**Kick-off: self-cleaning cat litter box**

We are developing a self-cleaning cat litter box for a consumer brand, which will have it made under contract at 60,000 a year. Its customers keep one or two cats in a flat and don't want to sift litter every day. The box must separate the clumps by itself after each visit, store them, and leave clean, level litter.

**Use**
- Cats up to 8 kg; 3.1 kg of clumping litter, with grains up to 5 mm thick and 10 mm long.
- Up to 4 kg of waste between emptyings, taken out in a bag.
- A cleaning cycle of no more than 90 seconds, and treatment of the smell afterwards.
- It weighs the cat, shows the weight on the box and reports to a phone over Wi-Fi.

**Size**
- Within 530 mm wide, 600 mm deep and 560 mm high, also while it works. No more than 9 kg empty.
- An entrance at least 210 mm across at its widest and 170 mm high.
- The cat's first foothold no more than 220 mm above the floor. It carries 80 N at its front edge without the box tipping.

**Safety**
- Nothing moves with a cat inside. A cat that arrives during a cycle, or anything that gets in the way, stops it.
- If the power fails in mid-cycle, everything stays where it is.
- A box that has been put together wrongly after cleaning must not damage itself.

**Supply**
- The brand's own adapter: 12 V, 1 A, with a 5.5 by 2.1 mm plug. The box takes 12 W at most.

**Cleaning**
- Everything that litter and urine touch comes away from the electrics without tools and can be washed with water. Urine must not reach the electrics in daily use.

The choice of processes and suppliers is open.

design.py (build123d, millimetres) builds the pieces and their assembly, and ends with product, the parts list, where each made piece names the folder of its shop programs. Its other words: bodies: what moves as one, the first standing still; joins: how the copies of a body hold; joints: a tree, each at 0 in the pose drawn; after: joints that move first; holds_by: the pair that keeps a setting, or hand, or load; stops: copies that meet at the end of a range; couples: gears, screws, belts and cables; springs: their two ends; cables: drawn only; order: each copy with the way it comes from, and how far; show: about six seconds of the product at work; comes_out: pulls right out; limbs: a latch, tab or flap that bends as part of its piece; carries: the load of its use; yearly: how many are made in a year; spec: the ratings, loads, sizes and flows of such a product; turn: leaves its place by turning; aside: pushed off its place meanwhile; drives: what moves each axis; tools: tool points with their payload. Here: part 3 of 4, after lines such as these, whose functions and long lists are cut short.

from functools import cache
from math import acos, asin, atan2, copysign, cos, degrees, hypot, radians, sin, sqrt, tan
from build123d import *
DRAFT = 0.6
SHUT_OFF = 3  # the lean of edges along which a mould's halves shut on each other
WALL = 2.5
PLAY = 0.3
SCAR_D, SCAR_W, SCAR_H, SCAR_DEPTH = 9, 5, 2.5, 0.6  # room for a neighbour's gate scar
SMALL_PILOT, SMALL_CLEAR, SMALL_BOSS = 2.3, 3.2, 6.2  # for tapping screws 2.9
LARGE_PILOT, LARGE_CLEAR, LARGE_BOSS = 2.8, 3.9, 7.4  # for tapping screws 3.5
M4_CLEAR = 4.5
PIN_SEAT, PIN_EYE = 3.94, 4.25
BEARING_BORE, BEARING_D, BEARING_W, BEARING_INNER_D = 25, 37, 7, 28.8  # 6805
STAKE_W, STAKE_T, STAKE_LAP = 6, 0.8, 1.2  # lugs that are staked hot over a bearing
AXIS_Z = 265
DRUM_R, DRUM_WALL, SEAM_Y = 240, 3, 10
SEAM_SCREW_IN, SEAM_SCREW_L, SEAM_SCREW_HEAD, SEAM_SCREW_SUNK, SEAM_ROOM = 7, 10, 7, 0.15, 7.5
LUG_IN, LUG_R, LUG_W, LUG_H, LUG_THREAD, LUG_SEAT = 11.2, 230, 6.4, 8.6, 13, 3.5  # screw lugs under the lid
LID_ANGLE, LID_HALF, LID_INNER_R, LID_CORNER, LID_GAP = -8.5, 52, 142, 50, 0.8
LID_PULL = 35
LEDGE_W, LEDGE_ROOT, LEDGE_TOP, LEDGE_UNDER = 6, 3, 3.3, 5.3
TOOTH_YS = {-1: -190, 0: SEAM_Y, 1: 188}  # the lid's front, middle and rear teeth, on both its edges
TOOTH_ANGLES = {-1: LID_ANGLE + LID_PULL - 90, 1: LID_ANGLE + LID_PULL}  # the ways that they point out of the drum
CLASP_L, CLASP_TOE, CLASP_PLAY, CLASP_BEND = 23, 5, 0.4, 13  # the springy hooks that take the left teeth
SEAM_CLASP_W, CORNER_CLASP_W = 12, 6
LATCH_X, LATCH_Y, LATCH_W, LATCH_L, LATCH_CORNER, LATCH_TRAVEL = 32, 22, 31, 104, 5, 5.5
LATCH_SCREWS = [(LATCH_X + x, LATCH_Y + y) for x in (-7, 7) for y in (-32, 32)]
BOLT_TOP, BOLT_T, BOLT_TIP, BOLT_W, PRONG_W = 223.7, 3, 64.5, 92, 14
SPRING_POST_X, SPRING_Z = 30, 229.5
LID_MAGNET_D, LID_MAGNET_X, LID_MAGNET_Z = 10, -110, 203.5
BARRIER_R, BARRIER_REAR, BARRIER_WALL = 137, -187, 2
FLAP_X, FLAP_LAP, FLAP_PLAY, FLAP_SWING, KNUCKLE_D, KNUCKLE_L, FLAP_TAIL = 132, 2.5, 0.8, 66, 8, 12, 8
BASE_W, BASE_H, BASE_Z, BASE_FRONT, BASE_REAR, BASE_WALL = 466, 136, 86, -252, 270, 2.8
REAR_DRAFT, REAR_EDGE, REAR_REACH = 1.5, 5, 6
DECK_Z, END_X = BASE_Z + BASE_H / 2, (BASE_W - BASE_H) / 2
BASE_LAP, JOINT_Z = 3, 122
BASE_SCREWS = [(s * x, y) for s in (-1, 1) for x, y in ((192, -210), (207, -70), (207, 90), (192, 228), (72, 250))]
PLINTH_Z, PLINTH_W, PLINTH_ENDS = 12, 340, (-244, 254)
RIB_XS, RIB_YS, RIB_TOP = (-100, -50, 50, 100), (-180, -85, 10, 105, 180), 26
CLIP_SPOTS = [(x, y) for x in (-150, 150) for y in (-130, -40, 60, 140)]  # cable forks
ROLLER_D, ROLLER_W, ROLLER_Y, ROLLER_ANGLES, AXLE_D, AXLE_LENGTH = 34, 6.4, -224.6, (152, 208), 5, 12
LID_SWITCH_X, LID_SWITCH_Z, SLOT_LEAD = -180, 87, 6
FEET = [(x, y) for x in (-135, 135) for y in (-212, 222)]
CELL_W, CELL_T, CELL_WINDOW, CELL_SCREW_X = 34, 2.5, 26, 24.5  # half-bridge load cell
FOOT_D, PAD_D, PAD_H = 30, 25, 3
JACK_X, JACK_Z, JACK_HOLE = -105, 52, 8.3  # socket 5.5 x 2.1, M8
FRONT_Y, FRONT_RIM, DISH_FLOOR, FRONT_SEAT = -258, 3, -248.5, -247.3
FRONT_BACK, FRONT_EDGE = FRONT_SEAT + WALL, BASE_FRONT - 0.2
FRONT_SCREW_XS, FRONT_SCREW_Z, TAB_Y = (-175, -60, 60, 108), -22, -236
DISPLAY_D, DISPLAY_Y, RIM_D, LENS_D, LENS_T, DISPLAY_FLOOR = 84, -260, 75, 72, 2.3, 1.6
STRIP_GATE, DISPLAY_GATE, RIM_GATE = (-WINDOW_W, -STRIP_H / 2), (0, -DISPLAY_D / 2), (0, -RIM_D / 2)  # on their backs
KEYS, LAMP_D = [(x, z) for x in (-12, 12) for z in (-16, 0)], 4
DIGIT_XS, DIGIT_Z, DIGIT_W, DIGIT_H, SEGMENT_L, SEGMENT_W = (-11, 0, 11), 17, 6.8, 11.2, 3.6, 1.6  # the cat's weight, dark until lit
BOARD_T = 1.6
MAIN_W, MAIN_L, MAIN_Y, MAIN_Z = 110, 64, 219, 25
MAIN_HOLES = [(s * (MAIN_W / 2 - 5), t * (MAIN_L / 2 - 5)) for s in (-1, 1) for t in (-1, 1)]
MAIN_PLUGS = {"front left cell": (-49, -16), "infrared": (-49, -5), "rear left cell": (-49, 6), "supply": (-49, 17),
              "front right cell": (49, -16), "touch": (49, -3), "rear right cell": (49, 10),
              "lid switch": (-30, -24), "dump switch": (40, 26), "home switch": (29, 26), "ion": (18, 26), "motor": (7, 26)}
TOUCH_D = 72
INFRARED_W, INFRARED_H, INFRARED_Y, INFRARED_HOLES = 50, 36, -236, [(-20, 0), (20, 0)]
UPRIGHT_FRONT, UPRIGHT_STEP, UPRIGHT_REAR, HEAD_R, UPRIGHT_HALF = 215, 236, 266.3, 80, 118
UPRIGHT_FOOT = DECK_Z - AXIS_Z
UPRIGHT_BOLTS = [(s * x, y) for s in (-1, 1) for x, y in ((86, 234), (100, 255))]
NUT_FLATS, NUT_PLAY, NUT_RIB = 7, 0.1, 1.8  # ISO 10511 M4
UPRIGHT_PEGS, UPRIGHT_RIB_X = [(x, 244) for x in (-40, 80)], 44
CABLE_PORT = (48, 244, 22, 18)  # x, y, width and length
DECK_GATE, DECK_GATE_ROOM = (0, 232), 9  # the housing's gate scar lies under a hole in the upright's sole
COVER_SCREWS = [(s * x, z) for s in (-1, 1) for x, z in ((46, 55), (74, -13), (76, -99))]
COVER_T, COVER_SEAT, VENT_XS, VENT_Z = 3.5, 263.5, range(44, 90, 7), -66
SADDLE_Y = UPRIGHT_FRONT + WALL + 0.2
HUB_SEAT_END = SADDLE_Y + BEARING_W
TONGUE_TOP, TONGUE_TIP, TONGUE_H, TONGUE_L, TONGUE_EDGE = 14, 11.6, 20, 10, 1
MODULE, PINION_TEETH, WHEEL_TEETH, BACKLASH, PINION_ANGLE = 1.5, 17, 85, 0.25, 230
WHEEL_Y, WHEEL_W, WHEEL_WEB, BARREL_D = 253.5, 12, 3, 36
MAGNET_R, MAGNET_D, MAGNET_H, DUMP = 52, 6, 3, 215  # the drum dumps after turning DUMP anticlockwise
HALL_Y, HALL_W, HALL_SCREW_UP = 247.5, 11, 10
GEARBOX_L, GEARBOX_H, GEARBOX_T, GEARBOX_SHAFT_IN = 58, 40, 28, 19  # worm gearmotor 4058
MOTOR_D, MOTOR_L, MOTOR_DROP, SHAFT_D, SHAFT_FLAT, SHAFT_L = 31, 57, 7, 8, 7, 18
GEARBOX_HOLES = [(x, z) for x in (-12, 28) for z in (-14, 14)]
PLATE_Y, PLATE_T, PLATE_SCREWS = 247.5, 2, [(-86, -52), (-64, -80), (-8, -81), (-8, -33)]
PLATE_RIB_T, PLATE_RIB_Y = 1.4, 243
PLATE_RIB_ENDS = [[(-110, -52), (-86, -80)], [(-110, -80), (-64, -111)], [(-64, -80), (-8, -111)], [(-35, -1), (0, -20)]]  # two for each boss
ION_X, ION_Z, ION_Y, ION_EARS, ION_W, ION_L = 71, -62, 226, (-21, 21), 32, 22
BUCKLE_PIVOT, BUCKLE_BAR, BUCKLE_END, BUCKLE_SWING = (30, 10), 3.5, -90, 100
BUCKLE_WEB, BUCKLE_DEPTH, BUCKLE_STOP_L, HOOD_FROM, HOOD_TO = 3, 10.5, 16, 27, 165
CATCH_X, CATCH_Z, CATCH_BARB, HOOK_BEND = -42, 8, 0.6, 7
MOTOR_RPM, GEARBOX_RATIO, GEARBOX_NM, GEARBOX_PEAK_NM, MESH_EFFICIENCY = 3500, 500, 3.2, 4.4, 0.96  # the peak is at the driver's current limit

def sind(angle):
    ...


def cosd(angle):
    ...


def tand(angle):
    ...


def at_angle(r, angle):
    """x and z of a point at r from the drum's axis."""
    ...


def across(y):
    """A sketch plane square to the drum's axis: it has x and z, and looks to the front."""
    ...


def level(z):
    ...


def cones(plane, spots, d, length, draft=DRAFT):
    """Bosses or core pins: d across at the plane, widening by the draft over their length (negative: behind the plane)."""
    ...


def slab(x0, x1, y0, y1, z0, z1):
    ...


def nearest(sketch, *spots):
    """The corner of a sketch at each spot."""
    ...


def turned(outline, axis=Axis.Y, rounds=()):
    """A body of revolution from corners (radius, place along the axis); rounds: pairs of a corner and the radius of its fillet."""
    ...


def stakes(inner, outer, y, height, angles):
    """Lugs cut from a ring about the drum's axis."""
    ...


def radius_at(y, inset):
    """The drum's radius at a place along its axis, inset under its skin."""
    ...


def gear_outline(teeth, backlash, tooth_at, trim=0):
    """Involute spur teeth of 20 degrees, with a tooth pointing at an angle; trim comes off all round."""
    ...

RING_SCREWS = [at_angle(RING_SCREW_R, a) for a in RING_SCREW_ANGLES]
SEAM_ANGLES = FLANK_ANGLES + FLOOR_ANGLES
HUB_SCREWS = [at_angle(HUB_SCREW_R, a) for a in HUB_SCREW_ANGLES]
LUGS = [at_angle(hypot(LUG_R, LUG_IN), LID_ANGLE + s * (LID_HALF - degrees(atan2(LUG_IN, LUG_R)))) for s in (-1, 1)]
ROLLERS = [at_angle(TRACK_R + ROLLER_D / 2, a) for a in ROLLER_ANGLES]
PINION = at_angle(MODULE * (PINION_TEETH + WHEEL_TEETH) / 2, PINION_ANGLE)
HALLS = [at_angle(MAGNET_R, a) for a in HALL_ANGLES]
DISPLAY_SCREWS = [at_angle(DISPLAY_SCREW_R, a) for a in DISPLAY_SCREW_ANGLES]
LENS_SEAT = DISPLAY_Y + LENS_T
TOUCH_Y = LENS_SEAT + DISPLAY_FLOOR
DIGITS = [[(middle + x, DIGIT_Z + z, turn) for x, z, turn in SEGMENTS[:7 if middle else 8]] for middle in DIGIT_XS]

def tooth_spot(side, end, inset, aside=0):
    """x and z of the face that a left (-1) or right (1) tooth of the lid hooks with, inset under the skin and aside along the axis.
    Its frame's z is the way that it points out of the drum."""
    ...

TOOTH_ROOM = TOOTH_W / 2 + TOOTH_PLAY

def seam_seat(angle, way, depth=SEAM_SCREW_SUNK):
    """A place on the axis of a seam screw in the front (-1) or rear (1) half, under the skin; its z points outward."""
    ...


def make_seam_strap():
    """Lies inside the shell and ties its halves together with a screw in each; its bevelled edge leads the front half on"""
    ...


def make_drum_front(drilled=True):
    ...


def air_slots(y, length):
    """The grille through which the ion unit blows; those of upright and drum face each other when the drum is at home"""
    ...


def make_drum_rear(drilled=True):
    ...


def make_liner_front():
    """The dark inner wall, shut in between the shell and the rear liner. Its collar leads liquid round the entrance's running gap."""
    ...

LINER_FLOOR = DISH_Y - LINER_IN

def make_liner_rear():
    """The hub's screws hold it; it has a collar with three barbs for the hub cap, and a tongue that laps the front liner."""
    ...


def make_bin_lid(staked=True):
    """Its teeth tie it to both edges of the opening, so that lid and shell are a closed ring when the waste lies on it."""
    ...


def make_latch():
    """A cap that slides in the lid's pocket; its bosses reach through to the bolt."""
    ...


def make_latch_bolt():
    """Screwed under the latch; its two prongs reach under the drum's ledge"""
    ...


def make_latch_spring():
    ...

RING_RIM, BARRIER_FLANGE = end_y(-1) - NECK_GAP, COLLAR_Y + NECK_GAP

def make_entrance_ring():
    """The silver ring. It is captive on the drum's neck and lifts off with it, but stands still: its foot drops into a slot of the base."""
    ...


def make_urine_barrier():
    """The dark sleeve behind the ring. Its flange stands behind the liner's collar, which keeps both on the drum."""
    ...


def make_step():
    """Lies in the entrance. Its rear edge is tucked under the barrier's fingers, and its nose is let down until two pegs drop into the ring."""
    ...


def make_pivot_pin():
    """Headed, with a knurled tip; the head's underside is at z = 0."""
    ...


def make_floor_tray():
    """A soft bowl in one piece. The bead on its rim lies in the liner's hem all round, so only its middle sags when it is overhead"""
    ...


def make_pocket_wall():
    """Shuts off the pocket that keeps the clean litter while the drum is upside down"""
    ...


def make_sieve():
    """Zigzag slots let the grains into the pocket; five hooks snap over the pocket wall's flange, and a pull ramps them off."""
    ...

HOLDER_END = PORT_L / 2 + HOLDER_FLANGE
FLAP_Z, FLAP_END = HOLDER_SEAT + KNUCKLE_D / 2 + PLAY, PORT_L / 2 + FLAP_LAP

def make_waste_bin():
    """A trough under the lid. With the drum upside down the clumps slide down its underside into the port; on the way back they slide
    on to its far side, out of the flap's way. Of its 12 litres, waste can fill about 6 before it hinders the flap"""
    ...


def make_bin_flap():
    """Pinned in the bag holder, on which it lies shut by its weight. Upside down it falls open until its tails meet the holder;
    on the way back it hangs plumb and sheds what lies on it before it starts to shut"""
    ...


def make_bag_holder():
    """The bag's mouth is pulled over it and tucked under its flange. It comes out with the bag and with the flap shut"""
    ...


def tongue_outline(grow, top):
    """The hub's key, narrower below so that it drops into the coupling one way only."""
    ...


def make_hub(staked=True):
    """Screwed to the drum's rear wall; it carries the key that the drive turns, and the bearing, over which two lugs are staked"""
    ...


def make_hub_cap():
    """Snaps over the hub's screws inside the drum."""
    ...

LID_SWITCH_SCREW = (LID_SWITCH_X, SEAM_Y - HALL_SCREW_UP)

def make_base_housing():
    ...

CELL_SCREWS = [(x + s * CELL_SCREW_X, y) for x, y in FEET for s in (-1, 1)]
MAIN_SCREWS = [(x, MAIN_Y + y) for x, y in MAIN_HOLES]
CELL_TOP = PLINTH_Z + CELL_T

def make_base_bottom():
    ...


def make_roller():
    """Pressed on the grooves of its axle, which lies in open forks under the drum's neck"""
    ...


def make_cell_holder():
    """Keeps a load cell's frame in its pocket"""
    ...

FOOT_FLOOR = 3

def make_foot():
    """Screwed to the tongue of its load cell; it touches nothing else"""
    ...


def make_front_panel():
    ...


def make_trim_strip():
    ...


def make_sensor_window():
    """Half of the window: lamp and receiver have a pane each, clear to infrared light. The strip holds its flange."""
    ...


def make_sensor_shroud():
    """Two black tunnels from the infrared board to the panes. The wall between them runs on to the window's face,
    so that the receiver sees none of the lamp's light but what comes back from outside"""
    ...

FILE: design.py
@cache
def make_display_housing():
    r, seat, recess = DISPLAY_D / 2, LENS_SEAT, RIM_D / 2 + 0.15
    with BuildPart() as housing:
        with BuildSketch() as section:
            Polygon((0, seat), (recess, seat), (recess, DISPLAY_Y), (r - 0.25, DISPLAY_Y), (r, FRONT_SEAT), (r - 1.8, FRONT_SEAT), (r - 2, TOUCH_Y - 1.5),
                    (recess + 1.4, TOUCH_Y - 1.5), (recess + 1.2, TOUCH_Y), (0, TOUCH_Y), align=None)
            fillet(section.vertices().group_by(Axis.Y)[0].sort_by(Axis.X)[-1], 1.8)
        revolve(axis=Axis.Y)
        add(cones(across(FRONT_SEAT), DISPLAY_SCREWS, SMALL_BOSS - 0.4, FRONT_SEAT - TOUCH_Y))
        add(cones(across(FRONT_SEAT), DISPLAY_SCREWS, SMALL_PILOT, FRONT_SEAT - TOUCH_Y, -0.5), mode=Mode.SUBTRACT)
        add(cones(across(TOUCH_Y), KEYS, LAMP_D, DISPLAY_FLOOR, 0), mode=Mode.SUBTRACT)
        with BuildSketch(across(seat)):  # a pocket for the rim's gate scar
            with Locations(RIM_GATE):
                RectangleRounded(SCAR_W, SCAR_H, 0.5, align=(Align.CENTER, Align.MIN))
        extrude(amount=-SCAR_DEPTH, mode=Mode.SUBTRACT)
        with BuildSketch(across(TOUCH_Y)):  # a slot for each segment's lamp; they show through the smoked lens when lit
            with Locations(*[Location((x, z), turn) for digit in DIGITS for x, z, turn in digit]):
                SlotOverall(SEGMENT_L, SEGMENT_W)
        extrude(amount=DISPLAY_FLOOR, mode=Mode.SUBTRACT)
    return housing.part


RIM_FLANGE_W, RIM_FLANGE_T = 2, 1
LENS_REBATE = LENS_SEAT - RIM_FLANGE_T - 0.05
LENS_GATE_T = 0.7


def lens_scar_room():
    """A pocket in the back of the rim, at the top, whose lip hides the lens's gate scar"""
    return slab(-SCAR_W / 2, SCAR_W / 2, LENS_REBATE - LENS_GATE_T, LENS_SEAT, LENS_D / 2 - 2 * RIM_FLANGE_W, LENS_D / 2 + SCAR_DEPTH)


@cache
def make_display_rim():
    seat, inner = LENS_SEAT, LENS_D / 2 + 0.1
    with BuildPart() as rim:
        with BuildSketch():
            Polygon((inner - RIM_FLANGE_W, seat), (RIM_D / 2, seat), (RIM_D / 2, DISPLAY_Y + 0.2), (RIM_D / 2 - 0.4, DISPLAY_Y - 0.2),
                    (inner + PLAY, DISPLAY_Y - 0.2), (inner, DISPLAY_Y + 0.1),
                    (inner, seat - RIM_FLANGE_T), (inner - RIM_FLANGE_W, seat - RIM_FLANGE_T), align=None)
        revolve(axis=Axis.Y)
        add(lens_scar_room(), mode=Mode.SUBTRACT)
    return rim.part


@cache
def make_display_lens():
    """Taped to the housing; its rebate holds the rim."""
    seat, r = LENS_SEAT, LENS_D / 2
    with BuildPart() as lens:
        with BuildSketch():
            Polygon((0, DISPLAY_Y), (r - PLAY, DISPLAY_Y), (r, DISPLAY_Y + PLAY), (r, LENS_REBATE), (r - RIM_FLANGE_W - 0.1, LENS_REBATE),
                    (r - RIM_FLANGE_W - 0.1, seat), (0, seat), align=None)
        revolve(axis=Axis.Y)
    return lens.part


# ---------------------------------------------------------------- boards, bare


def plain_board(width, length, holes):
    with BuildPart() as board:
        with BuildSketch():
            RectangleRounded(width, length, 3)
            with Locations(*holes):
                Circle(SMALL_CLEAR / 2, mode=Mode.SUBTRACT)
        extrude(amount=BOARD_T)
    return board.part


@cache
def make_main_board():
    return plain_board(MAIN_W, MAIN_L, MAIN_HOLES)


@cache
def make_infrared_board():
    return plain_board(INFRARED_W, INFRARED_H, INFRARED_HOLES)


TOUCH_NOTCH_D, LAMP_HOLE = SMALL_BOSS + 0.4, 2.1
TOUCH_NOTCHES, TOUCH_KEYS = ([(x, -z) for x, z in spots] for spots in (DISPLAY_SCREWS, KEYS))


@cache
def make_touch_board():
    """Its underside, with the keys' copper and the digits' lamps, lies against the display's floor; the notches clock it."""
    with BuildPart() as board:
        with BuildSketch():
            Circle(TOUCH_D / 2)
            with Locations(*TOUCH_NOTCHES):
                Circle(TOUCH_NOTCH_D / 2, mode=Mode.SUBTRACT)
            with Locations(*TOUCH_KEYS):
                Circle(LAMP_HOLE / 2, mode=Mode.SUBTRACT)
        extrude(amount=BOARD_T)
    return board.part


# ---------------------------------------------------------------- rear upright and drive; these pieces lie about the drum's axis


def upright_outline(inset):
    """A round head on two slanting sides."""
    slant = degrees(atan2(UPRIGHT_HALF, UPRIGHT_FOOT) - acos(HEAD_R / hypot(UPRIGHT_HALF, UPRIGHT_FOOT)))
    r, foot = HEAD_R - inset, UPRIGHT_FOOT + inset
    x, z = at_angle(r, slant)
    corner = x + (z - foot) / tand(slant)
    with BuildSketch() as outline:
        with BuildLine():
            ThreePointArc((-x, z), (0, r), (x, z))
            Polyline((x, z), (corner, foot), (-corner, foot), (-x, z))
        make_face()
    return outline.sketch


@cache
def upright_body(inset):
    """The upright's solid shape, stepped back above the axis so that the drum's hub can drop in."""
    with BuildPart() as body:
        with BuildSketch(across(UPRIGHT_REAR)):
            add(upright_outline(inset))
        extrude(amount=UPRIGHT_REAR - UPRIGHT_FRONT - inset, taper=DRAFT)
        if not inset:  # the sole is flat
            add(slab(-UPRIGHT_HALF + 1, UPRIGHT_HALF - 1, UPRIGHT_FRONT, UPRIGHT_REAR, UPRIGHT_FOOT, UPRIGHT_FOOT + 1))
        with BuildSketch(Plane.YZ) as step:
            face, front = UPRIGHT_STEP + inset, UPRIGHT_FRONT - 4
            Polygon((face, -inset), (face, 2 * HEAD_R), (front, 2 * HEAD_R), (front, -inset - (face - front) * tand(SHUT_OFF)), align=None)
            fillet(nearest(step, (UPRIGHT_STEP, 0)), WALL / 2 + inset)
        extrude(amount=UPRIGHT_HALF, both=True, mode=Mode.SUBTRACT)
    return body.part


SADDLE_R = BEARING_D / 2 + 0.05
BUCKLE_INNER, HOOD_L = SADDLE_R + 0.1, UPRIGHT_STEP - SADDLE_Y - 1
HALL_SCREWS = [(x, z + HALL_SCREW_UP) for x, z in HALLS]
ION_SCREWS = [(ION_X, ION_Z + z) for z in ION_EARS]
NUT_Z = UPRIGHT_FOOT + WALL


def saddle_bore():
    """The half-round seat of the hub's bearing, loose so that the drum lifts out; it runs on as the hole for the coupling."""
    return cones(across(UPRIGHT_FRONT + WALL), [(0, 0)], 2 * SADDLE_R, UPRIGHT_FRONT - UPRIGHT_STEP - 1)[0]


def upright_room():
    """The upright's hollow round the saddle's wall, its corners rounded with half the wall."""
    r, root, floor = SADDLE_R + WALL + 0.2, WALL / 2, UPRIGHT_FRONT + WALL
    foot = (r + (UPRIGHT_STEP - UPRIGHT_FRONT) * tand(DRAFT), floor)
    saddle = [(0, UPRIGHT_FRONT), (r + 2 * WALL, UPRIGHT_FRONT), (r + 2 * WALL, floor), foot, (r, UPRIGHT_STEP + WALL), (0, UPRIGHT_STEP + WALL)]
    with BuildPart() as room:
        add(upright_body(WALL))
        front, sole = (room.faces().sort_by(axis)[0].edges() for axis in (Axis.Y, Axis.Z))
        arch = room.edges().filter_by(GeomType.CIRCLE).sort_by(Axis.Y)[0]
        fillet([*front, *sole.sort_by(Axis.Y)[1:-1], arch], root)
        add(turned(saddle, rounds=[(foot, root)]), mode=Mode.SUBTRACT)
    return room.part


def buckle_stop():
    """The middle of the rib on whose end the open buckle comes to rest."""
    x, z = -BUCKLE_PIVOT[0], BUCKLE_INNER + BUCKLE_DEPTH + 0.1 + BUCKLE_STOP_L / 2 - BUCKLE_PIVOT[1]
    return BUCKLE_PIVOT[0] + x * cosd(BUCKLE_SWING) + z * sind(BUCKLE_SWING), BUCKLE_PIVOT[1] - x * sind(BUCKLE_SWING) + z * cosd(BUCKLE_SWING)


def sole_holes():
    return [hole for spots, d in ((UPRIGHT_BOLTS, M4_CLEAR), ([DECK_GATE], DECK_GATE_ROOM)) for hole in cones(level(UPRIGHT_FOOT), spots, d, WALL + 0.6, 0)]


@cache
def make_upright():
    """Stands on the deck behind the drum, holds the drive and bears the hub"""
    with BuildPart() as inside:
        add(cones(across(COVER_SEAT), COVER_SCREWS, SMALL_BOSS + 0.6, 50))
        add(cones(across(PLATE_Y), PLATE_SCREWS, LARGE_BOSS, 32))
        add(cones(across(HALL_Y), HALL_SCREWS, SMALL_BOSS, 12))
        with BuildSketch(across(HALL_Y + BOARD_T)):  # ribs that keep each Hall switch from turning on its screw
            with Locations(*[(x + s * (HALL_W / 2 + PLAY + 0.6), z + 2) for x, z in HALLS for s in (-1, 1)]):
                Rectangle(1.2, 8)
        extrude(amount=13, taper=-DRAFT)
        add(cones(across(ION_Y), ION_SCREWS, SMALL_BOSS, 10))
        for boss, ends in zip(PLATE_SCREWS, PLATE_RIB_ENDS):  # ribs that lead the gears' force from each boss into the walls
            for end in ends:
                with BuildSketch(across(PLATE_RIB_Y)):
                    SlotArc(Edge.make_line(boss, end), PLATE_RIB_T)
                extrude(amount=PLATE_RIB_Y - UPRIGHT_FRONT, taper=-0.5)
        for x, y in UPRIGHT_BOLTS:  # for each nut a channel that keeps it from turning, and a stop that sets it over its hole
            with BuildSketch(across(y + NUT_FLATS / 2)):
                with Locations(*[(x + s * ((NUT_FLATS + NUT_RIB) / 2 + NUT_PLAY), NUT_Z + 1) for s in (-1, 1)]):
                    Rectangle(NUT_RIB, 6)
            extrude(amount=y + NUT_FLATS / 2 - UPRIGHT_FRONT, taper=-0.5)
            with BuildSketch(across(y - NUT_FLATS / 2 / cosd(30) - NUT_PLAY)):
                with Locations((x, NUT_Z)):
                    Rectangle(1.2, 5)
            extrude(amount=y - UPRIGHT_FRONT, taper=-0.5)
        with BuildSketch(across(UPRIGHT_STEP - 12)):  # rib from the shoulder down to the sole
            with Locations((UPRIGHT_RIB_X, UPRIGHT_FOOT / 2)):
                Rectangle(1.5, -UPRIGHT_FOOT)
        extrude(amount=8, taper=-DRAFT)
        add(upright_body(WALL / 2), mode=Mode.INTERSECT)
    with BuildPart() as upright:
        add(upright_body(0))
        add(upright_room(), mode=Mode.SUBTRACT)
        add(inside.part)
        add(saddle_bore(), mode=Mode.SUBTRACT)
        add(cones(across(UPRIGHT_FRONT), [(0, 0)], BEARING_INNER_D + 3, -WALL, 0), mode=Mode.SUBTRACT)
        # the buckle's pivot, catch and stop
        add(cones(across(HUB_SEAT_END + 0.2), [BUCKLE_PIVOT], 9, HUB_SEAT_END - UPRIGHT_STEP - 0.5))
        add(cones(across(HUB_SEAT_END + 0.2), [BUCKLE_PIVOT], PIN_SEAT, -11, 0), mode=Mode.SUBTRACT)
        with BuildSketch(across(SADDLE_Y)):
            with Locations(Location(buckle_stop(), -BUCKLE_SWING)):
                Rectangle(2.2, BUCKLE_STOP_L)
            with Locations((CATCH_X + 1.3, (CATCH_Z + SADDLE_R) / 2)):
                Rectangle(2.6, SADDLE_R - CATCH_Z)
        extrude(amount=SADDLE_Y - UPRIGHT_STEP - 0.5, taper=-0.5)
        for x, z in COVER_SCREWS:  # long bosses are cored from both ends
            add(cones(across(COVER_SEAT), [(x, z)], SMALL_PILOT, 24, -0.5), mode=Mode.SUBTRACT)
            if z < 0:
                add(cones(across(COVER_SEAT - 26), [(x, z)], 3.4, 25), mode=Mode.SUBTRACT)
        add(cones(across(PLATE_Y), PLATE_SCREWS, LARGE_PILOT, 28, -0.5), mode=Mode.SUBTRACT)
        add(cones(across(HALL_Y), HALL_SCREWS, SMALL_PILOT, 9.5, -0.5), mode=Mode.SUBTRACT)
        add(cones(across(ION_Y), ION_SCREWS, SMALL_PILOT, 9, -0.5), mode=Mode.SUBTRACT)
        add([*sole_holes(), *air_slots(UPRIGHT_FRONT + WALL, WALL)], mode=Mode.SUBTRACT)
        add(cones(level(UPRIGHT_FOOT), UPRIGHT_PEGS, 4, -BASE_WALL, -2))
        with BuildSketch(level(UPRIGHT_FOOT)):
            with Locations(CABLE_PORT[:2]):
                RectangleRounded(*CABLE_PORT[2:], 4)
        extrude(amount=WALL + 0.6, mode=Mode.SUBTRACT)
    return upright.part


WHEEL_REAR = WHEEL_Y + WHEEL_W
WHEEL_BEARING_Y = WHEEL_REAR - BEARING_W - STAKE_T


@cache
def make_upright_cover():
    """Shuts the upright; its stub carries the wheel's bearing"""
    with BuildPart() as cover:
        with BuildSketch(across(UPRIGHT_REAR)):
            add(upright_outline(0))
        extrude(amount=-COVER_T, taper=3)
        with BuildSketch(across(UPRIGHT_REAR)) as lip:
            add(upright_outline(WALL + PLAY))
            fillet(lip.vertices().group_by(Axis.Y)[0], WALL / 2)
            add(upright_outline(WALL + PLAY + 1.5), mode=Mode.SUBTRACT)
        extrude(amount=2.5)
        shoulder = WHEEL_BEARING_Y + BEARING_W
        seat = BEARING_BORE / 2 - 0.03
        add(turned([(10.4, UPRIGHT_REAR), (10.5, WHEEL_BEARING_Y), (BEARING_BORE / 2 - 0.4, WHEEL_BEARING_Y), (seat, WHEEL_BEARING_Y + 0.6), (seat, shoulder),
                    (BEARING_INNER_D / 2 - 0.5, shoulder), (BEARING_INNER_D / 2 - 0.4, UPRIGHT_REAR)]))
        add(cones(across(COVER_SEAT), COVER_SCREWS, 9.6, COVER_SEAT - UPRIGHT_REAR, 5))
        add(cones(across(COVER_SEAT + WALL), COVER_SCREWS, 6.2, -4, 3), mode=Mode.SUBTRACT)
        add(cones(across(COVER_SEAT), COVER_SCREWS, SMALL_CLEAR, -WALL, 0), mode=Mode.SUBTRACT)
        with BuildSketch(across(UPRIGHT_REAR)):  # vents through which the ion unit draws its air
            with Locations(*[(x, VENT_Z) for x in VENT_XS]):
                SlotOverall(34, 3, rotation=90)
        extrude(amount=-COVER_T, taper=-DRAFT, mode=Mode.SUBTRACT)
    return cover.part


@cache
def make_buckle():
    """Swings over the hub's bearing and snaps under the catch; its hood keeps fingers from the coupling. About z"""
    inner, outer, top = BUCKLE_INNER, BUCKLE_INNER + BUCKLE_BAR, BUCKLE_INNER + BUCKLE_DEPTH
    (pivot_x, pivot_y), arm = BUCKLE_PIVOT, CATCH_X - 0.25
    hook = [(arm, inner), (arm, CATCH_Z + 0.1), (CATCH_X + CATCH_BARB, CATCH_Z - 0.6), (CATCH_X + CATCH_BARB, CATCH_Z - 1.2), (arm - 0.4, CATCH_Z - 4),
            (arm - 1.5, CATCH_Z - 4), (arm - 1.8, inner)]
    grip = [(BUCKLE_END, inner), (BUCKLE_END, top), (BUCKLE_END + 3, top), (BUCKLE_END + 3.5, outer - 0.3)]
    with BuildPart() as buckle:
        with BuildSketch():  # hood
            SlotArc(CenterArc((0, 0), (inner + outer) / 2, HOOD_FROM, HOOD_TO - HOOD_FROM, mode=Mode.PRIVATE), BUCKLE_BAR)
        extrude(amount=-HOOD_L, taper=DRAFT)
        with BuildSketch():
            Polygon((-16, outer - 0.3), *reversed(hook + grip), (-16, inner), align=None)
        extrude(amount=-BEARING_W, taper=DRAFT)
        with BuildSketch():  # web from the grip to the pivot
            Polygon((BUCKLE_END + 1, inner + 1), (-24, inner + 1), (-18, pivot_y), (pivot_x, pivot_y), (pivot_x + 2, pivot_y + 3.5), (12, top), (BUCKLE_END + 1, top),
                    align=None)
            Circle(inner + 1, mode=Mode.SUBTRACT)
        extrude(amount=-BUCKLE_WEB, taper=DRAFT)
        add(cones(Plane.XY, [BUCKLE_PIVOT], PIN_EYE + 5.6, -BEARING_W, -DRAFT))
        add(cones(Plane.XY, [BUCKLE_PIVOT], PIN_EYE, -BEARING_W, 0), mode=Mode.SUBTRACT)
    return buckle.part


COUPLING_FRONT = HUB_SEAT_END + STAKE_T + 0.6
COUPLING_FLOOR = HUB_SEAT_END + TONGUE_L + PLAY

@cache
def make_coupling_wheel(staked=True):
    """The large gear, with the slotted barrel that takes the hub's key; four lugs are staked over its bearing"""
    tooth_at, web = PINION_ANGLE + 180 / WHEEL_TEETH, WHEEL_Y + WHEEL_WEB
    rim_r, seat_r, r, root = MODULE * WHEEL_TEETH / 2 - 5, BEARING_D / 2 - 0.04, BARREL_D / 2, WHEEL_WEB / 2
    with BuildPart() as hollow:
        floor = [(seat_r + 3, web), (rim_r, web)]
        add(turned([*floor, (rim_r + 0.15, WHEEL_REAR), (seat_r + 2.85, WHEEL_REAR)], rounds=[(corner, root) for corner in floor]))
        with BuildSketch(across(WHEEL_REAR)):
            with PolarLocations(rim_r / 2 + 10, 8, start_angle=10):
                Rectangle(rim_r, 1.8)
        extrude(amount=WHEEL_W, taper=-DRAFT, mode=Mode.SUBTRACT)
    with BuildPart() as cores:  # the slot's two cheeks are cored
        add(turned([(0, COUPLING_FRONT), (r - 3, COUPLING_FRONT), (r - 3.15, COUPLING_FLOOR), (0, COUPLING_FLOOR)]))
        with BuildSketch(across(COUPLING_FRONT)):
            add(tongue_outline(3.2, r + 1) + Rectangle(TONGUE_TIP + 6, 2 * r, mode=Mode.PRIVATE))
        extrude(amount=-TONGUE_L, taper=-DRAFT, mode=Mode.SUBTRACT)
        fillet(cores.edges().group_by(Axis.Y)[-1], TONGUE_EDGE)
    with BuildPart() as slot:
        with BuildSketch(across(COUPLING_FRONT)):
            add(tongue_outline(0.15, r + 3))
        extrude(amount=COUPLING_FRONT - COUPLING_FLOOR, taper=DRAFT)
        fillet(slot.faces().sort_by(Axis.Y)[-1].edges(), TONGUE_EDGE)
    with BuildPart() as gear:
        loft([across(y) * gear_outline(WHEEL_TEETH, BACKLASH, tooth_at, trim) for y, trim in ((WHEEL_Y, 0.12), (WHEEL_REAR, 0))], ruled=True)
        add(cones(across(WHEEL_Y), [(0, 0)], BARREL_D + 0.4, WHEEL_Y - COUPLING_FRONT, -DRAFT))
        fillet(gear.edges().filter_by(GeomType.CIRCLE).sort_by(SortBy.LENGTH)[-1], root)
        add([hollow.part, cores.part, slot.part], mode=Mode.SUBTRACT)
        with BuildSketch(across(COUPLING_FRONT)):  # and so is its bottom
            with Locations((0, -TONGUE_H / 2 - 3.9)):
                SlotOverall(11, 2.2)
        extrude(amount=COUPLING_FRONT - COUPLING_FLOOR, taper=DRAFT, mode=Mode.SUBTRACT)
        add(turned([(0, COUPLING_FLOOR + 3), (r - 3.2, COUPLING_FLOOR + 3), (r - 2.8, WHEEL_BEARING_Y), (seat_r, WHEEL_BEARING_Y),
                    (seat_r, WHEEL_REAR - 0.5), (seat_r + 0.4, WHEEL_REAR), (0, WHEEL_REAR)], rounds=[((r - 3.2, COUPLING_FLOOR + 3), root)]),
            mode=Mode.SUBTRACT)
        lug_r, lug_y = (seat_r - STAKE_LAP, WHEEL_REAR - STAKE_T) if staked else (seat_r + 0.6, WHEEL_REAR)
        add(stakes(lug_r, lug_r + STAKE_LAP + (0.5 if staked else 0.1), lug_y, STAKE_T, range(0, 360, 90)))
        add(cones(across(WHEEL_Y + WHEEL_WEB + 1.8), [HALLS[0]], MAGNET_D + 3, 2, 3))
        add(cones(across(WHEEL_Y), [HALLS[0]], MAGNET_D + 0.1, -MAGNET_H, 0), mode=Mode.SUBTRACT)
    return gear.part


def shaft_outline(play):
    """The gearmotor's 8 mm shaft with its flat."""
    with BuildSketch() as outline:
        Circle(SHAFT_D / 2 + play)
        with Locations((0, SHAFT_FLAT - SHAFT_D / 2 + play)):
            Rectangle(SHAFT_D, 2, align=(Align.CENTER, Align.MIN), mode=Mode.SUBTRACT)
    return outline.sketch


PINION_Y, PINION_W, PINION_HUB_D, PINION_HUB_L, PINION_PLAY = WHEEL_Y - 0.5, WHEEL_W + 1, 15, 3, 0.03


@cache
def make_pinion():
    """Sintered, about z; the flat in its bore takes the torque"""
    with BuildPart() as pinion:
        extrude(gear_outline(PINION_TEETH, BACKLASH, PINION_ANGLE - 180), amount=PINION_W, dir=(0, 0, 1))
        add(cones(level(PINION_W), [(0, 0)], PINION_HUB_D, PINION_HUB_L, -10))
        extrude(shaft_outline(PINION_PLAY), amount=PINION_W + PINION_HUB_L, mode=Mode.SUBTRACT)
    return pinion.part


MOTOR_SCREWS = [(PINION[0] + x, PINION[1] + z) for x, z in GEARBOX_HOLES]
PLATE_CORNERS = [(-92, -46), (-92, -59), (-68, -86), (-2, -86), (-2, -66), (-21, -66), (-21, -46), (-2, -46), (-2, -28), (-76, -28)]
PLATE_CORNER_R, PLATE_BORE = 3, 14.2
PLATE_HOLES = [([PINION], PLATE_BORE), (MOTOR_SCREWS, M4_CLEAR), (PLATE_SCREWS, LARGE_CLEAR)]


@cache
def make_motor_plate():
    """Stamped; the gearmotor is screwed to it and located by its bush"""
    with BuildPart() as plate:
        with BuildSketch() as outline:
            Polygon(*PLATE_CORNERS, align=None)
            fillet(outline.vertices(), PLATE_CORNER_R)
            for spots, d in PLATE_HOLES:
                with Locations(*spots):
                    Circle(d / 2, mode=Mode.SUBTRACT)
        extrude(amount=PLATE_T, dir=(0, 0, 1))
    return plate.part


# ---------------------------------------------------------------- bought parts, about z


@cache
def tapping_screw(d, length):
    head, high = 1.9 * d, 0.83 * d
    return turned([(0, high), (0.33 * head, high), (head / 2, 0.48 * d), (head / 2, 0), (d / 2, 0), (d / 2, 0.8 * d - length), (0.1 * d, -length),
                   (0, -length)], Axis.Z)


@cache
def countersunk_screw(d, length):
    return turned([(0, 0), (d, 0), (d / 2, -d / 2), (d / 2, 1.2 * d - length), (0.05 * d, -length), (0, -length)], Axis.Z)


@cache
def pan_screw(d, length):
    head, high = {3: (5.6, 2.4), 4: (8, 3.1)}[d]
    return turned([(0, high), (0.3 * head, high), (head / 2, 0.45 * high), (head / 2, 0), (d / 2, 0), (d / 2, 0.12 * d - length), (0.38 * d, -length),
                   (0, -length)], Axis.Z)


@cache
def nut(d, flats, height, collar=0):
    with BuildPart() as body:
        with BuildSketch():
            RegularPolygon(flats / 2, 6, major_radius=False)
        extrude(amount=height)
        if collar:  # round the nylon insert
            add(cones(level(height), [(0, 0)], flats - 0.4, collar, -15))
        add(cones(Plane.XY, [(0, 0)], d, height + collar, 0), mode=Mode.SUBTRACT)
    return body.part


@cache
def ring(inner, outer, height):
    return turned([(inner / 2, 0), (outer / 2, 0), (outer / 2, height), (inner / 2, height)], Axis.Z)


@cache
def make_axle():
    r = AXLE_D / 2
    return turned([(0, 0), (r - 0.5, 0), (r, 0.5), (r, AXLE_LENGTH - 0.5), (r - 0.5, AXLE_LENGTH), (0, AXLE_LENGTH)], Axis.Z)


@cache
def magnet(d):
    r = d / 2
    return turned([(0, 0), (r - 0.15, 0), (r, 0.2), (r, MAGNET_H - 0.2), (r - 0.15, MAGNET_H), (0, MAGNET_H)], Axis.Z)


@cache
def make_pad():
    return turned([(0, 0), (PAD_D / 2, 0), (PAD_D / 2 - 2, -PAD_H), (0, -PAD_H)], Axis.Z)


@cache
def make_jack():
    return turned([(0, -13), (3.25, -13), (3.25, -8), (4, -8), (4, 0), (5, 0), (5, 2), (2.85, 2), (2.85, -7), (1, -7), (1, 0), (0, 0)], Axis.Z)


GEARBOX_THREAD = 7


@cache
def make_gearmotor():
    """Its face is at z = 0 and its body above; the worm and the spur train inside stay undrawn."""
    with BuildPart() as case:
        with BuildSketch():
            with Locations((GEARBOX_L / 2 - GEARBOX_SHAFT_IN, 0)):
                RectangleRounded(GEARBOX_L, GEARBOX_H, 4)
        extrude(amount=GEARBOX_T)
        with BuildSketch(Plane.YZ.offset(GEARBOX_L - GEARBOX_SHAFT_IN)):
            with Locations((-MOTOR_DROP, GEARBOX_T / 2)):
                Circle(MOTOR_D / 2)
        extrude(amount=MOTOR_L)
        add(cones(Plane.XY, [(0, 0)], PLATE_BORE - 0.2, -PLATE_T, 0))
        add(cones(level(-PLATE_T), [(0, 0)], SHAFT_D + 0.06, 20, 0), mode=Mode.SUBTRACT)
        add(cones(Plane.XY, GEARBOX_HOLES, 4, GEARBOX_THREAD + 2, 0), mode=Mode.SUBTRACT)
    return case.part


@cache
def make_gearmotor_shaft():
    with BuildPart() as shaft:
        extrude(shaft_outline(0), amount=-SHAFT_L)
        add(cones(level(-PLATE_T), [(0, 0)], SHAFT_D, 19.9, 0))
    return shaft.part


CELL_BOSS = 1.5


@cache
def make_load_cell():
    """A steel frame with a tongue; the gauges lie under the potting at its root."""
    with BuildPart() as cell:
        with BuildSketch():
            RectangleRounded(CELL_W, CELL_W, 2.5)
            with Locations((0, -2)):
                RectangleRounded(16, 19, 3, mode=Mode.SUBTRACT)
            with Locations((0, 2)):
                RectangleRounded(12, 18, 2)
        extrude(amount=CELL_T)
        add(cones(level(CELL_T), [(0, 0)], 7, CELL_BOSS, 0))
        add(slab(-5, 5, 5, 12, CELL_T, CELL_T + 2))
        add(cones(Plane.XY, [(0, 0)], 3, CELL_T + CELL_BOSS, 0), mode=Mode.SUBTRACT)
    return cell.part


@cache
def make_hall_switch():
    """A small module; its chip lies at the origin, below z = 0 with the board."""
    with BuildPart() as module:
        with BuildSketch():
            with Locations((0, 3)):
                RectangleRounded(HALL_W, 24, 1.5)
            with Locations((0, HALL_SCREW_UP)):
                Circle(SMALL_CLEAR / 2, mode=Mode.SUBTRACT)
        extrude(amount=-BOARD_T)
        add(slab(-2, 2, -1.5, 1.5, -BOARD_T, -BOARD_T - 1.5))
        add(slab(-4, 4, -8.5, -2.5, 0, 4.5))
    return module.part


ION_MOUTH = ION_Y - UPRIGHT_FRONT - WALL - PLAY


@cache
def make_ion_unit():
    """A case with two ears; its fan draws air in at the back and blows it over the emitter and out of the mouth"""
    with BuildPart() as unit:
        with BuildSketch():
            SlotCenterToCenter(ION_EARS[1] - ION_EARS[0], 9, rotation=90)
            with Locations(*[(0, y) for y in ION_EARS]):
                Circle(SMALL_CLEAR / 2, mode=Mode.SUBTRACT)
        extrude(amount=-2)
        with BuildSketch(level(ION_MOUTH)):
            RectangleRounded(ION_W, ION_W, 2)
        extrude(amount=-ION_L)
        with BuildSketch(level(ION_MOUTH)):
            Circle(ION_W / 2 - 2)
            Circle(ION_W / 4, mode=Mode.SUBTRACT)
            with PolarLocations(0, 2, angular_range=180):
                Rectangle(ION_W, 1.5, mode=Mode.SUBTRACT)
        extrude(amount=-ION_L, mode=Mode.SUBTRACT)
    return unit.part


# ---------------------------------------------------------------- assembly

DRUM = Pos(0, 0, AXIS_Z)
BIN = DRUM * Rot(0, LID_ANGLE, 0)
LID = DRUM * Rot(0, LID_ANGLE + LID_PULL, 0)
FRONT = Pos(0, 0, BASE_Z)
DOWN = Rot(180, 0, 0)
JACK = Pos(JACK_X, BASE_REAR - (BASE_Z - JACK_Z) * tand(REAR_DRAFT), JACK_Z) * Rot(-90 - REAR_DRAFT, 0, 0)


def forward(frame, spot, y):
    """Places a piece at a spot (x, z) with its own z toward the front."""
    return frame * Pos(spot[0], y, spot[1]) * Rot(90, 0, 0)


def rearward(frame, spot, y):
    return frame * Pos(spot[0], y, spot[1]) * Rot(-90, 0, 0)


if __name__ == "__main__":
    small, small_long, large = tapping_screw(2.9, 9.5), tapping_screw(2.9, 16), tapping_screw(3.5, 13)
    inner_ring, outer_ring = ring(BEARING_BORE, BEARING_INNER_D, BEARING_W), ring(BEARING_INNER_D + 0.6, BEARING_D, BEARING_W)
    assembly = Compound(children=[
        Location() * make_base_bottom(),  # Base bottom-1
        Location() * make_base_housing(),  # Base housing-1
        *[Pos(x, y, PLINTH_Z) * make_load_cell() for x, y in FEET],  # Load cell
        *[Pos(x, y, PLINTH_Z) * make_cell_holder() for x, y in FEET],  # Cell holder
        *[Pos(x, y, PLINTH_Z - WALL) * DOWN * small for x, y in CELL_SCREWS],  # Cell screw
        *[Pos(x, y, PAD_H) * make_foot() for x, y in FEET],  # Foot
        *[Pos(x, y, PLINTH_Z - FOOT_FLOOR) * DOWN * pan_screw(3, 8) for x, y in FEET],  # Foot screw
        *[Pos(x, y, PAD_H) * make_pad() for x, y in FEET],  # Foot pad
        *[Pos(x, y, JOINT_Z - WALL) * DOWN * large for x, y in BASE_SCREWS],  # Base screw
        Pos(0, MAIN_Y, MAIN_Z) * make_main_board(),  # Main board-1
        *[Pos(x, y, MAIN_Z + BOARD_T) * small for x, y in MAIN_SCREWS],  # Main board screw
        JACK * make_jack(),  # Jack-1
        JACK * Pos(0, 0, -BASE_WALL - 4) * nut(8, 13, 4),  # Jack nut-1
        *[forward(DRUM, spot, ROLLER_Y) * make_roller() for spot in ROLLERS],  # Roller
        *[rearward(DRUM, spot, ROLLER_Y - AXLE_LENGTH / 2) * make_axle() for spot in ROLLERS],  # Roller axle
        FRONT * make_front_panel(),  # Front panel-1
        *[rearward(FRONT, (x, FRONT_SCREW_Z), TAB_Y + 2) * large for x in FRONT_SCREW_XS],  # Front screw
        FRONT * make_trim_strip(),  # Trim strip-1
        *[FRONT * Rot(0, turn, 0) * make_sensor_window() for turn in (0, 180)],  # Sensor window
        FRONT * make_sensor_shroud(),  # Sensor shroud-1
        forward(FRONT, (0, 0), INFRARED_Y + BOARD_T) * make_infrared_board(),  # Infrared board-1
        *[rearward(FRONT, spot, INFRARED_Y + BOARD_T) * small for spot in INFRARED_HOLES],  # Infrared board screw
        FRONT * Pos(END_X, 0, 0) * make_display_housing(),  # Display housing-1
        FRONT * Pos(END_X, 0, 0) * make_display_rim(),  # Display rim-1
        FRONT * Pos(END_X, 0, 0) * make_display_lens(),  # Display lens-1
        rearward(FRONT, (END_X, 0), TOUCH_Y) * make_touch_board(),  # Touch board-1
        *[rearward(FRONT, (END_X + x, z), FRONT_BACK) * small for x, z in DISPLAY_SCREWS],  # Display screw
        DRUM * make_upright(),  # Upright-1
        *[Pos(x, y, DECK_Z - BASE_WALL) * DOWN * pan_screw(4, 12) for x, y in UPRIGHT_BOLTS],  # Upright bolt
        *[DRUM * Pos(x, y, NUT_Z + (UPRIGHT_REAR + 2 - y) * tand(DRAFT)) * Rot(0, 0, 90) * nut(4, 7, 3.2, 1.8) for x, y in UPRIGHT_BOLTS],  # Upright nut
        DRUM * make_upright_cover(),  # Upright cover-1
        *[rearward(DRUM, spot, COVER_SEAT + WALL) * small_long for spot in COVER_SCREWS],  # Cover screw
        forward(DRUM, (0, 0), PLATE_Y + PLATE_T) * make_motor_plate(),  # Motor plate-1
        *[rearward(DRUM, spot, PLATE_Y + PLATE_T) * large for spot in PLATE_SCREWS],  # Plate screw
        forward(DRUM, PINION, PLATE_Y) * make_gearmotor(),  # Gearmotor-1
        forward(DRUM, PINION, PLATE_Y) * make_gearmotor_shaft(),  # Gearmotor shaft-1
        *[rearward(DRUM, spot, PLATE_Y + PLATE_T) * pan_screw(4, 8) for spot in MOTOR_SCREWS],  # Motor screw
        forward(DRUM, PINION, PINION_Y + PINION_W) * make_pinion(),  # Pinion-1
        DRUM * make_coupling_wheel(),  # Coupling wheel-1
        rearward(DRUM, HALLS[0], WHEEL_Y) * magnet(MAGNET_D),  # Magnet-1
        *[forward(DRUM, spot, HALL_Y) * make_hall_switch() for spot in HALLS],  # Hall switch
        *[rearward(DRUM, spot, HALL_Y + BOARD_T) * small for spot in HALL_SCREWS],  # Hall screw
        Pos(LID_SWITCH_X, SEAM_Y, LID_SWITCH_Z - BOARD_T) * DOWN * make_hall_switch(),  # Hall switch-3
        Pos(*LID_SWITCH_SCREW, LID_SWITCH_Z - BOARD_T) * DOWN * small,  # Hall screw-3
        forward(DRUM, (ION_X, ION_Z), ION_Y) * make_ion_unit(),  # Ion unit-1
        *[rearward(DRUM, spot, ION_Y + 2) * small for spot in ION_SCREWS],  # Ion screw
        *[rearward(DRUM, (0, 0), y) * inner_ring for y in (SADDLE_Y, WHEEL_BEARING_Y)],  # Bearing inner ring
        *[rearward(DRUM, (0, 0), y) * outer_ring for y in (SADDLE_Y, WHEEL_BEARING_Y)],  # Bearing outer ring
        forward(DRUM, (0, 0), SADDLE_Y) * make_buckle(),  # Buckle-1
        forward(DRUM, BUCKLE_PIVOT, SADDLE_Y - 0.2) * make_pivot_pin(),  # Pivot pin-1
        DRUM * make_drum_front(),  # Drum front-1
        DRUM * make_drum_rear(),  # Drum rear-1
        *[rearward(DRUM, spot, SEAM_Y + LUG_SEAT) * small_long for spot in LUGS],  # Drum screw
        *[DRUM * Rot(0, angle, 0) * make_seam_strap() for angle in SEAM_ANGLES],  # Seam strap
        *[DRUM * seam_seat(angle, way) * countersunk_screw(3.5, SEAM_SCREW_L) for way in (1, -1) for angle in SEAM_ANGLES],  # Seam screw
        DRUM * make_liner_front(),  # Liner front-1
        DRUM * make_liner_rear(),  # Liner rear-1
        DRUM * make_hub(),  # Hub-1
        *[forward(DRUM, spot, LINER_FLOOR) * large for spot in HUB_SCREWS],  # Hub screw
        DRUM * make_hub_cap(),  # Hub cap-1
        DRUM * make_entrance_ring(),  # Entrance ring-1
        DRUM * make_urine_barrier(),  # Urine barrier-1
        *[rearward(DRUM, spot, BARRIER_FLANGE + BARRIER_WALL) * small_long for spot in RING_SCREWS],  # Ring screw
        DRUM * make_floor_tray(),  # Floor tray-1
        DRUM * make_pocket_wall(),  # Pocket wall-1
        DRUM * make_sieve(),  # Sieve-1
        BIN * make_waste_bin(),  # Waste bin-1
        BIN * make_bin_flap(),  # Bin flap-1
        BIN * make_bag_holder(),  # Bag holder-1
        forward(BIN, (FLAP_X, FLAP_Z), SEAM_Y - HOLDER_END - FLAP_PLAY) * make_pivot_pin(),  # Pivot pin-2
        rearward(BIN, (FLAP_X, FLAP_Z), SEAM_Y + HOLDER_END + FLAP_PLAY) * make_pivot_pin(),  # Pivot pin-3
        LID * make_bin_lid(),  # Bin lid-1
        LID * Pos(LID_MAGNET_X, SEAM_Y, LID_MAGNET_Z) * magnet(LID_MAGNET_D),  # Lid magnet-1
        LID * make_latch(),  # Latch-1
        LID * make_latch_bolt(),  # Latch bolt-1
        *[LID * Pos(x, y, BOLT_TOP - BOLT_T) * DOWN * small for x, y in LATCH_SCREWS],  # Latch screw
        LID * Pos(SPRING_POST_X, LATCH_Y, SPRING_Z) * Rot(0, 90, 0) * make_latch_spring(),  # Latch spring-1
        DRUM * make_step(),  # Step-1
    ])


def copies(name, count, first=1):
    return [f"{name}-{k}" for k in range(first, first + count)]


def point(frame, x, y, z):
    return list((frame * Pos(x, y, z)).position)


def heading(angle):
    """The direction at an angle about the drum's axis."""
    return [sind(angle), 0, cosd(angle)]


def lead(d, finish, *corners):
    """A cable on the base along straight runs, its corners rounded to three and a half diameters."""
    corners = [Vector(c) for c in corners]
    ways = [(b - a).normalized() for a, b in zip(corners, corners[1:])]
    through = [(corners[0], ways[0])]
    for corner, before, after in zip(corners[1:], ways, ways[1:]):
        back = max(3.5 * d * tand(before.get_angle(after) / 2), 2)
        through += [(corner - before * back, before), (corner + after * back, after)]
    return {"d": d, "finish": finish, "through": [["base", list(at), list(way)] for at, way in [*through, (corners[-1], ways[-1])]]}


def pair(*corners, red=-1):
    """A red and a black wire side by side; red names the side on which the plug's first pin lies."""
    return [lead(1.5, f"{colour} plastic", *[Vector(corner) + Vector(side, side, side) * 0.7 for corner in corners])
            for colour, side in (("red", red), ("black", -red))]


PLUG_Z, RUN_Z, CROSS_Z = MAIN_Z + BOARD_T + 6, RIB_TOP + 5, 46


def plug(name, up=CROSS_Z):
    """A cable's first two corners: its plug on the main board, and a point above it."""
    x, y = MAIN_PLUGS[name]
    return [(x, MAIN_Y + y, z) for z in (PLUG_Z, up)]


def side_run(name, x):
    """From a plug out to one side of the base, and forward through the forks."""
    start = plug(name)
    return [*start, (x, start[1][1], CROSS_Z), (x, CLIP_SPOTS[-1][1] + 15, RUN_Z)]


def infrared_run(pins, x, lift):
    """From two pins of the plug, so far from its middle, through the left forks and up to the same pins on the infrared board."""
    (plug_x, plug_y), front = MAIN_PLUGS["infrared"], INFRARED_Y - 3
    y = MAIN_Y + plug_y + pins
    return [(plug_x, y, PLUG_Z), (plug_x, y, CROSS_Z), (x, y, CROSS_Z), (x, CLIP_SPOTS[-1][1] + 15, RUN_Z), (x, -165, RUN_Z + lift), (pins, -200, RUN_Z + lift),
            (pins, front, RUN_Z + 8 + lift), (pins, front, BASE_Z - INFRARED_H / 2 + 2)]


def riser(name, x, y):
    """From a plug up through the deck's port into the upright."""
    return [*plug(name, 60), (x, y, DECK_Z - 30)]


def cell_end(k, z):
    """Down to the potting of a load cell."""
    x, y = FEET[k]
    return [(x, y + 9, z), (x, y + 9, CELL_TOP + 2)]


FORK_X, (PORT_MID, PORT_Y) = CLIP_SPOTS[-1][0], CABLE_PORT[:2]
MOTOR_END = (PINION[0] + GEARBOX_L - GEARBOX_SHAFT_IN + MOTOR_L, PLATE_Y - GEARBOX_T / 2 + 5, AXIS_Z + PINION[1] - MOTOR_DROP)
HALL_ENDS = [(x, HALL_Y - 2.3, AXIS_Z + z - 8.5) for x, z in HALLS]
UNDER_BARREL = AXIS_Z - BARREL_D / 2 - 5.5
REDUCTION = WHEEL_TEETH / PINION_TEETH
LID_WAY, BIN_WAY = heading(LID_ANGLE + LID_PULL), heading(LID_ANGLE)
AHEAD, BEHIND, ABOVE, BELOW = [0, -1, 0], [0, 1, 0], [0, 0, 1], [0, 0, -1]
WHITE, DARK, BLACK = "#f1f1ef plastic", "#3a3d40 plastic", "#151515 plastic"
SMALL, SMALL_LONG, LARGE = ({"bought": f"TAPPING {size}", "material": "stainless steel 304"} for size in ("2.9x9.5", "2.9x16", "3.5x13"))
GEARMOTOR = f"geared DC motor 4058, 12 V 8 W, self-locking worm {GEARBOX_RATIO}:1, {MOTOR_RPM // GEARBOX_RATIO} rpm, {GEARBOX_NM} N m"


def made(name, material, finish, **more):
    return {name: {"folder": name.lower().replace(" ", "_"), "material": material, "finish": finish, **more}}


def put(names, way=None, travel=30):
    names = [names] if isinstance(names, str) else names
    return {"put": names, "from": way, "travel": travel} if way else {"put": names}


def clasp(way, end):
    """A clasp of the drum's front (-1) or rear (1) half, at the seam (0) or at its corner, as a limb that bends inward about its root."""
    half, place = "front" if way < 0 else "rear", "corner" if end else "middle"
    y = TOOTH_YS[end] + (-way if end else way) * (TOOTH_ROOM + (CORNER_CLASP_W if end else SEAM_CLASP_W) / 2)
    x, z = tooth_spot(-1, end, (LEDGE_TOP + LEDGE_UNDER) / 2, y - TOOTH_YS[end])
    x -= CLASP_L - LEDGE_ROOT
    root = Vector(x, y, z if end else sqrt(radius_at(y, LEDGE_UNDER) ** 2 - x**2)).rotate(Axis.Y, TOOTH_ANGLES[-1])
    along = Vector(0, 1, abs(end) * (radius_at(y + 0.5, LEDGE_UNDER) - radius_at(y - 0.5, LEDGE_UNDER))).rotate(Axis.Y, TOOTH_ANGLES[-1]).normalized()
    box = [[root.X - 2 * LEDGE_ROOT, y - 3 * TOOTH_ROOM, root.Z + LEDGE_ROOT * abs(end)], [root.X + 2 * CLASP_L, y + 3 * TOOTH_ROOM, root.Z + 2 * CLASP_L]]
    return {"name": f"{half} {place} clasp", "of": f"Drum {half}-1", "box": box, "at": point(DRUM, *root), "axis": list(along), "range": [0, CLASP_BEND]}


CLASPS = [clasp(way, end) for way in (-1, 1) for end in (0, way)]


def spin(name, on, spot, y, **more):
    """A hinge parallel to the drum's axis, named after the body that it moves."""
    return {"name": name, "type": "hinge", "on": on, "moves": name, "at": point(DRUM, spot[0], y, spot[1]), "axis": BEHIND, **more}


product = {
    "name": "Self-cleaning cat litter box",
    "yearly": 60000,
    "pieces": {
        **made("Base bottom", "PP", WHITE),
        **made("Base housing", "PP", WHITE),
        **made("Cell holder", "ABS", DARK),
        **made("Foot", "ABS", DARK),
        **made("Roller", "acetal (POM)", WHITE),
        **made("Front panel", "ABS", "#8c908f plastic"),
        **made("Trim strip", "ABS", "#bdbfbb plastic"),
        **made("Sensor window", "PC", "#1c1416 plastic"),
        **made("Sensor shroud", "ABS", BLACK),
        **made("Display housing", "ABS", BLACK),
        **made("Display rim", "ABS", "#a58a55 paint"),
        **made("Display lens", "acrylic", "#222425 plastic"),
        **made("Main board", "FR4", "green"),
        **made("Touch board", "FR4", "green"),
        **made("Infrared board", "FR4", "green"),
        **made("Upright", "ABS", WHITE),
        **made("Upright cover", "ABS", WHITE),
        **made("Motor plate", "galvanised steel DX51D", "zinc steel"),
        **made("Pinion", "sintered steel", "steel"),
        **made("Coupling wheel", "PA6-GF30", BLACK, set=True),
        **made("Buckle", "acetal (POM)", DARK),
        **made("Pivot pin", "stainless steel 304", "stainless steel"),
        **made("Drum front", "PP", WHITE),
        **made("Drum rear", "PP", WHITE),
        **made("Seam strap", "PP", WHITE),
        **made("Liner front", "PP", DARK),
        **made("Liner rear", "PP", DARK),
        **made("Hub", "acetal (POM)", WHITE, set=True),
        **made("Hub cap", "PP", DARK),
        **made("Entrance ring", "ABS", "#b2b3b0 plastic"),
        **made("Urine barrier", "PP", DARK),
        **made("Floor tray", "TPE", "#2b2e30 plastic"),
        **made("Pocket wall", "PP", DARK),
        **made("Sieve", "PP", DARK),
        **made("Waste bin", "PP", DARK),
        **made("Bin flap", "PP", DARK),
        **made("Bag holder", "PP", "#8c908f plastic"),
        **made("Bin lid", "PP", WHITE, set=True),
        **made("Latch", "ABS", "#4a4c4b plastic"),
        **made("Latch bolt", "acetal (POM)", WHITE),
        **made("Latch spring", "stainless steel 304", "stainless steel"),
        **made("Step", "ABS", "#e4e7ea plastic"),
        "Gearmotor": {"bought": GEARMOTOR, "material": "steel", "finish": "zinc steel", "grams": 345,
                      "threads": [{"male": False, "d": 4, "pitch": 0.7, "from": [x, y, 0], "to": [x, y, GEARBOX_THREAD]} for x, y in GEARBOX_HOLES]},
        "Gearmotor shaft": {"bought": GEARMOTOR, "material": "steel", "finish": "steel", "grams": 15},
        "Load cell": {"bought": "load cell 34 x 34, half bridge, 50 kg, 3.3 V", "material": "steel", "finish": "zinc steel", "grams": 19,
                      "threads": [{"male": False, "d": 3, "pitch": 0.5, "from": [0, 0, 0], "to": [0, 0, CELL_T + CELL_BOSS]}]},
        "Hall switch": {"bought": "Hall sensor module 3.3 V, 2.5 mT, open drain, with JST PH socket", "material": "FR4", "finish": "green plastic", "grams": 2},
        "Ion unit": {"bought": "negative ion generator with 30 mm fan, 12 V 1.5 W", "material": "ABS", "finish": BLACK, "grams": 24},
        "Magnet": {"bought": "MAGNET 6x3"},
        "Lid magnet": {"bought": "MAGNET 10x3"},
        # Stainless and sealed on both sides, as the hub's bearing is washed with the drum
        **{f"Bearing {side} ring": {"bought": "BEARING 6805", "material": "stainless steel 420"} for side in ("inner", "outer")},
        "Roller axle": {"bought": "grooved pin ISO 8742 5 x 12", "material": "stainless steel 303", "finish": "stainless steel", "grams": 1.8},
        "Jack": {"bought": "JACK 5.5x2.1"},
        "Jack nut": {"bought": "ISO4035 M8x1"},
        "Foot pad": {"bought": "FOOT 25x3"},
        "Foot screw": {"bought": "ISO7045 M3x8"},  # with a locking patch
        "Motor screw": {"bought": "ISO7045 M4x8"},  # with a locking patch
        "Upright bolt": {"bought": "ISO7045 M4x12"},
        "Upright nut": {"bought": "ISO10511 M4"},
        "Seam screw": {"bought": "WOOD 3.5x10", "material": "stainless steel 304"},
        **{f"{name} screw": SMALL for name in ("Cell", "Main board", "Infrared board", "Display", "Hall", "Ion", "Latch")},
        **{f"{name} screw": SMALL_LONG for name in ("Cover", "Drum", "Ring")},
        **{f"{name} screw": LARGE for name in ("Base", "Front", "Plate", "Hub")},
    },
    "bodies": {
        "base": ["Base bottom-1"],
        "drum": ["Drum front-1", "Drum rear-1", "Liner front-1", "Liner rear-1", "Hub-1", "Hub cap-1", "Floor tray-1", "Pocket wall-1", "Sieve-1",
                 "Waste bin-1", "Bag holder-1", "Coupling wheel-1", "Magnet-1", "Bearing inner ring-1", "Bearing outer ring-2",
                 *copies("Drum screw", 2), *copies("Seam strap", len(SEAM_ANGLES)), *copies("Seam screw", 2 * len(SEAM_ANGLES)), *copies("Hub screw", 6)],
        "pinion": ["Pinion-1", "Gearmotor shaft-1"],
        "right roller": ["Roller-1", "Roller axle-1"],
        "left roller": ["Roller-2", "Roller axle-2"],
        "buckle": ["Buckle-1"],
        "flap": ["Bin flap-1", *copies("Pivot pin", 2, 2)],
        "lid": ["Bin lid-1", "Lid magnet-1", "Latch spring-1"],
        "latch": ["Latch-1", "Latch bolt-1", *copies("Latch screw", 4)],
    },
    "joins": [
        *[[f"Foot pad-{k}", f"Foot-{k}", "glue"] for k in range(1, 5)],
        # Strip and lens are held by double-sided tape
        ["Trim strip-1", "Front panel-1", "glue"],
        ["Display lens-1", "Display housing-1", "glue"],
        ["Magnet-1", "Coupling wheel-1", "glue"],
        *[[f"Roller axle-{k}", f"Roller-{k}", "press"] for k in (1, 2)],
        ["Pivot pin-1", "Upright-1", "press"],
        *[[pin, "Bin flap-1", "press"] for pin in copies("Pivot pin", 2, 2)],
        *[["Hub-1", "Bearing inner ring-1", how] for how in ("press", "stake")],
        *[["Coupling wheel-1", "Bearing outer ring-2", how] for how in ("press", "stake")],
        ["Bin lid-1", "Lid magnet-1", "stake"],
        *[["Floor tray-1", f"Liner {half}-1", "snap"] for half in ("front", "rear")],
        ["Hub cap-1", "Liner rear-1", "snap"],
        ["Entrance ring-1", "Base housing-1", "rests"],
        ["Step-1", "Entrance ring-1", "rests"],
        ["Sieve-1", "Pocket wall-1", "snap"],
        ["Bag holder-1", "Waste bin-1", "snap"],
    ],
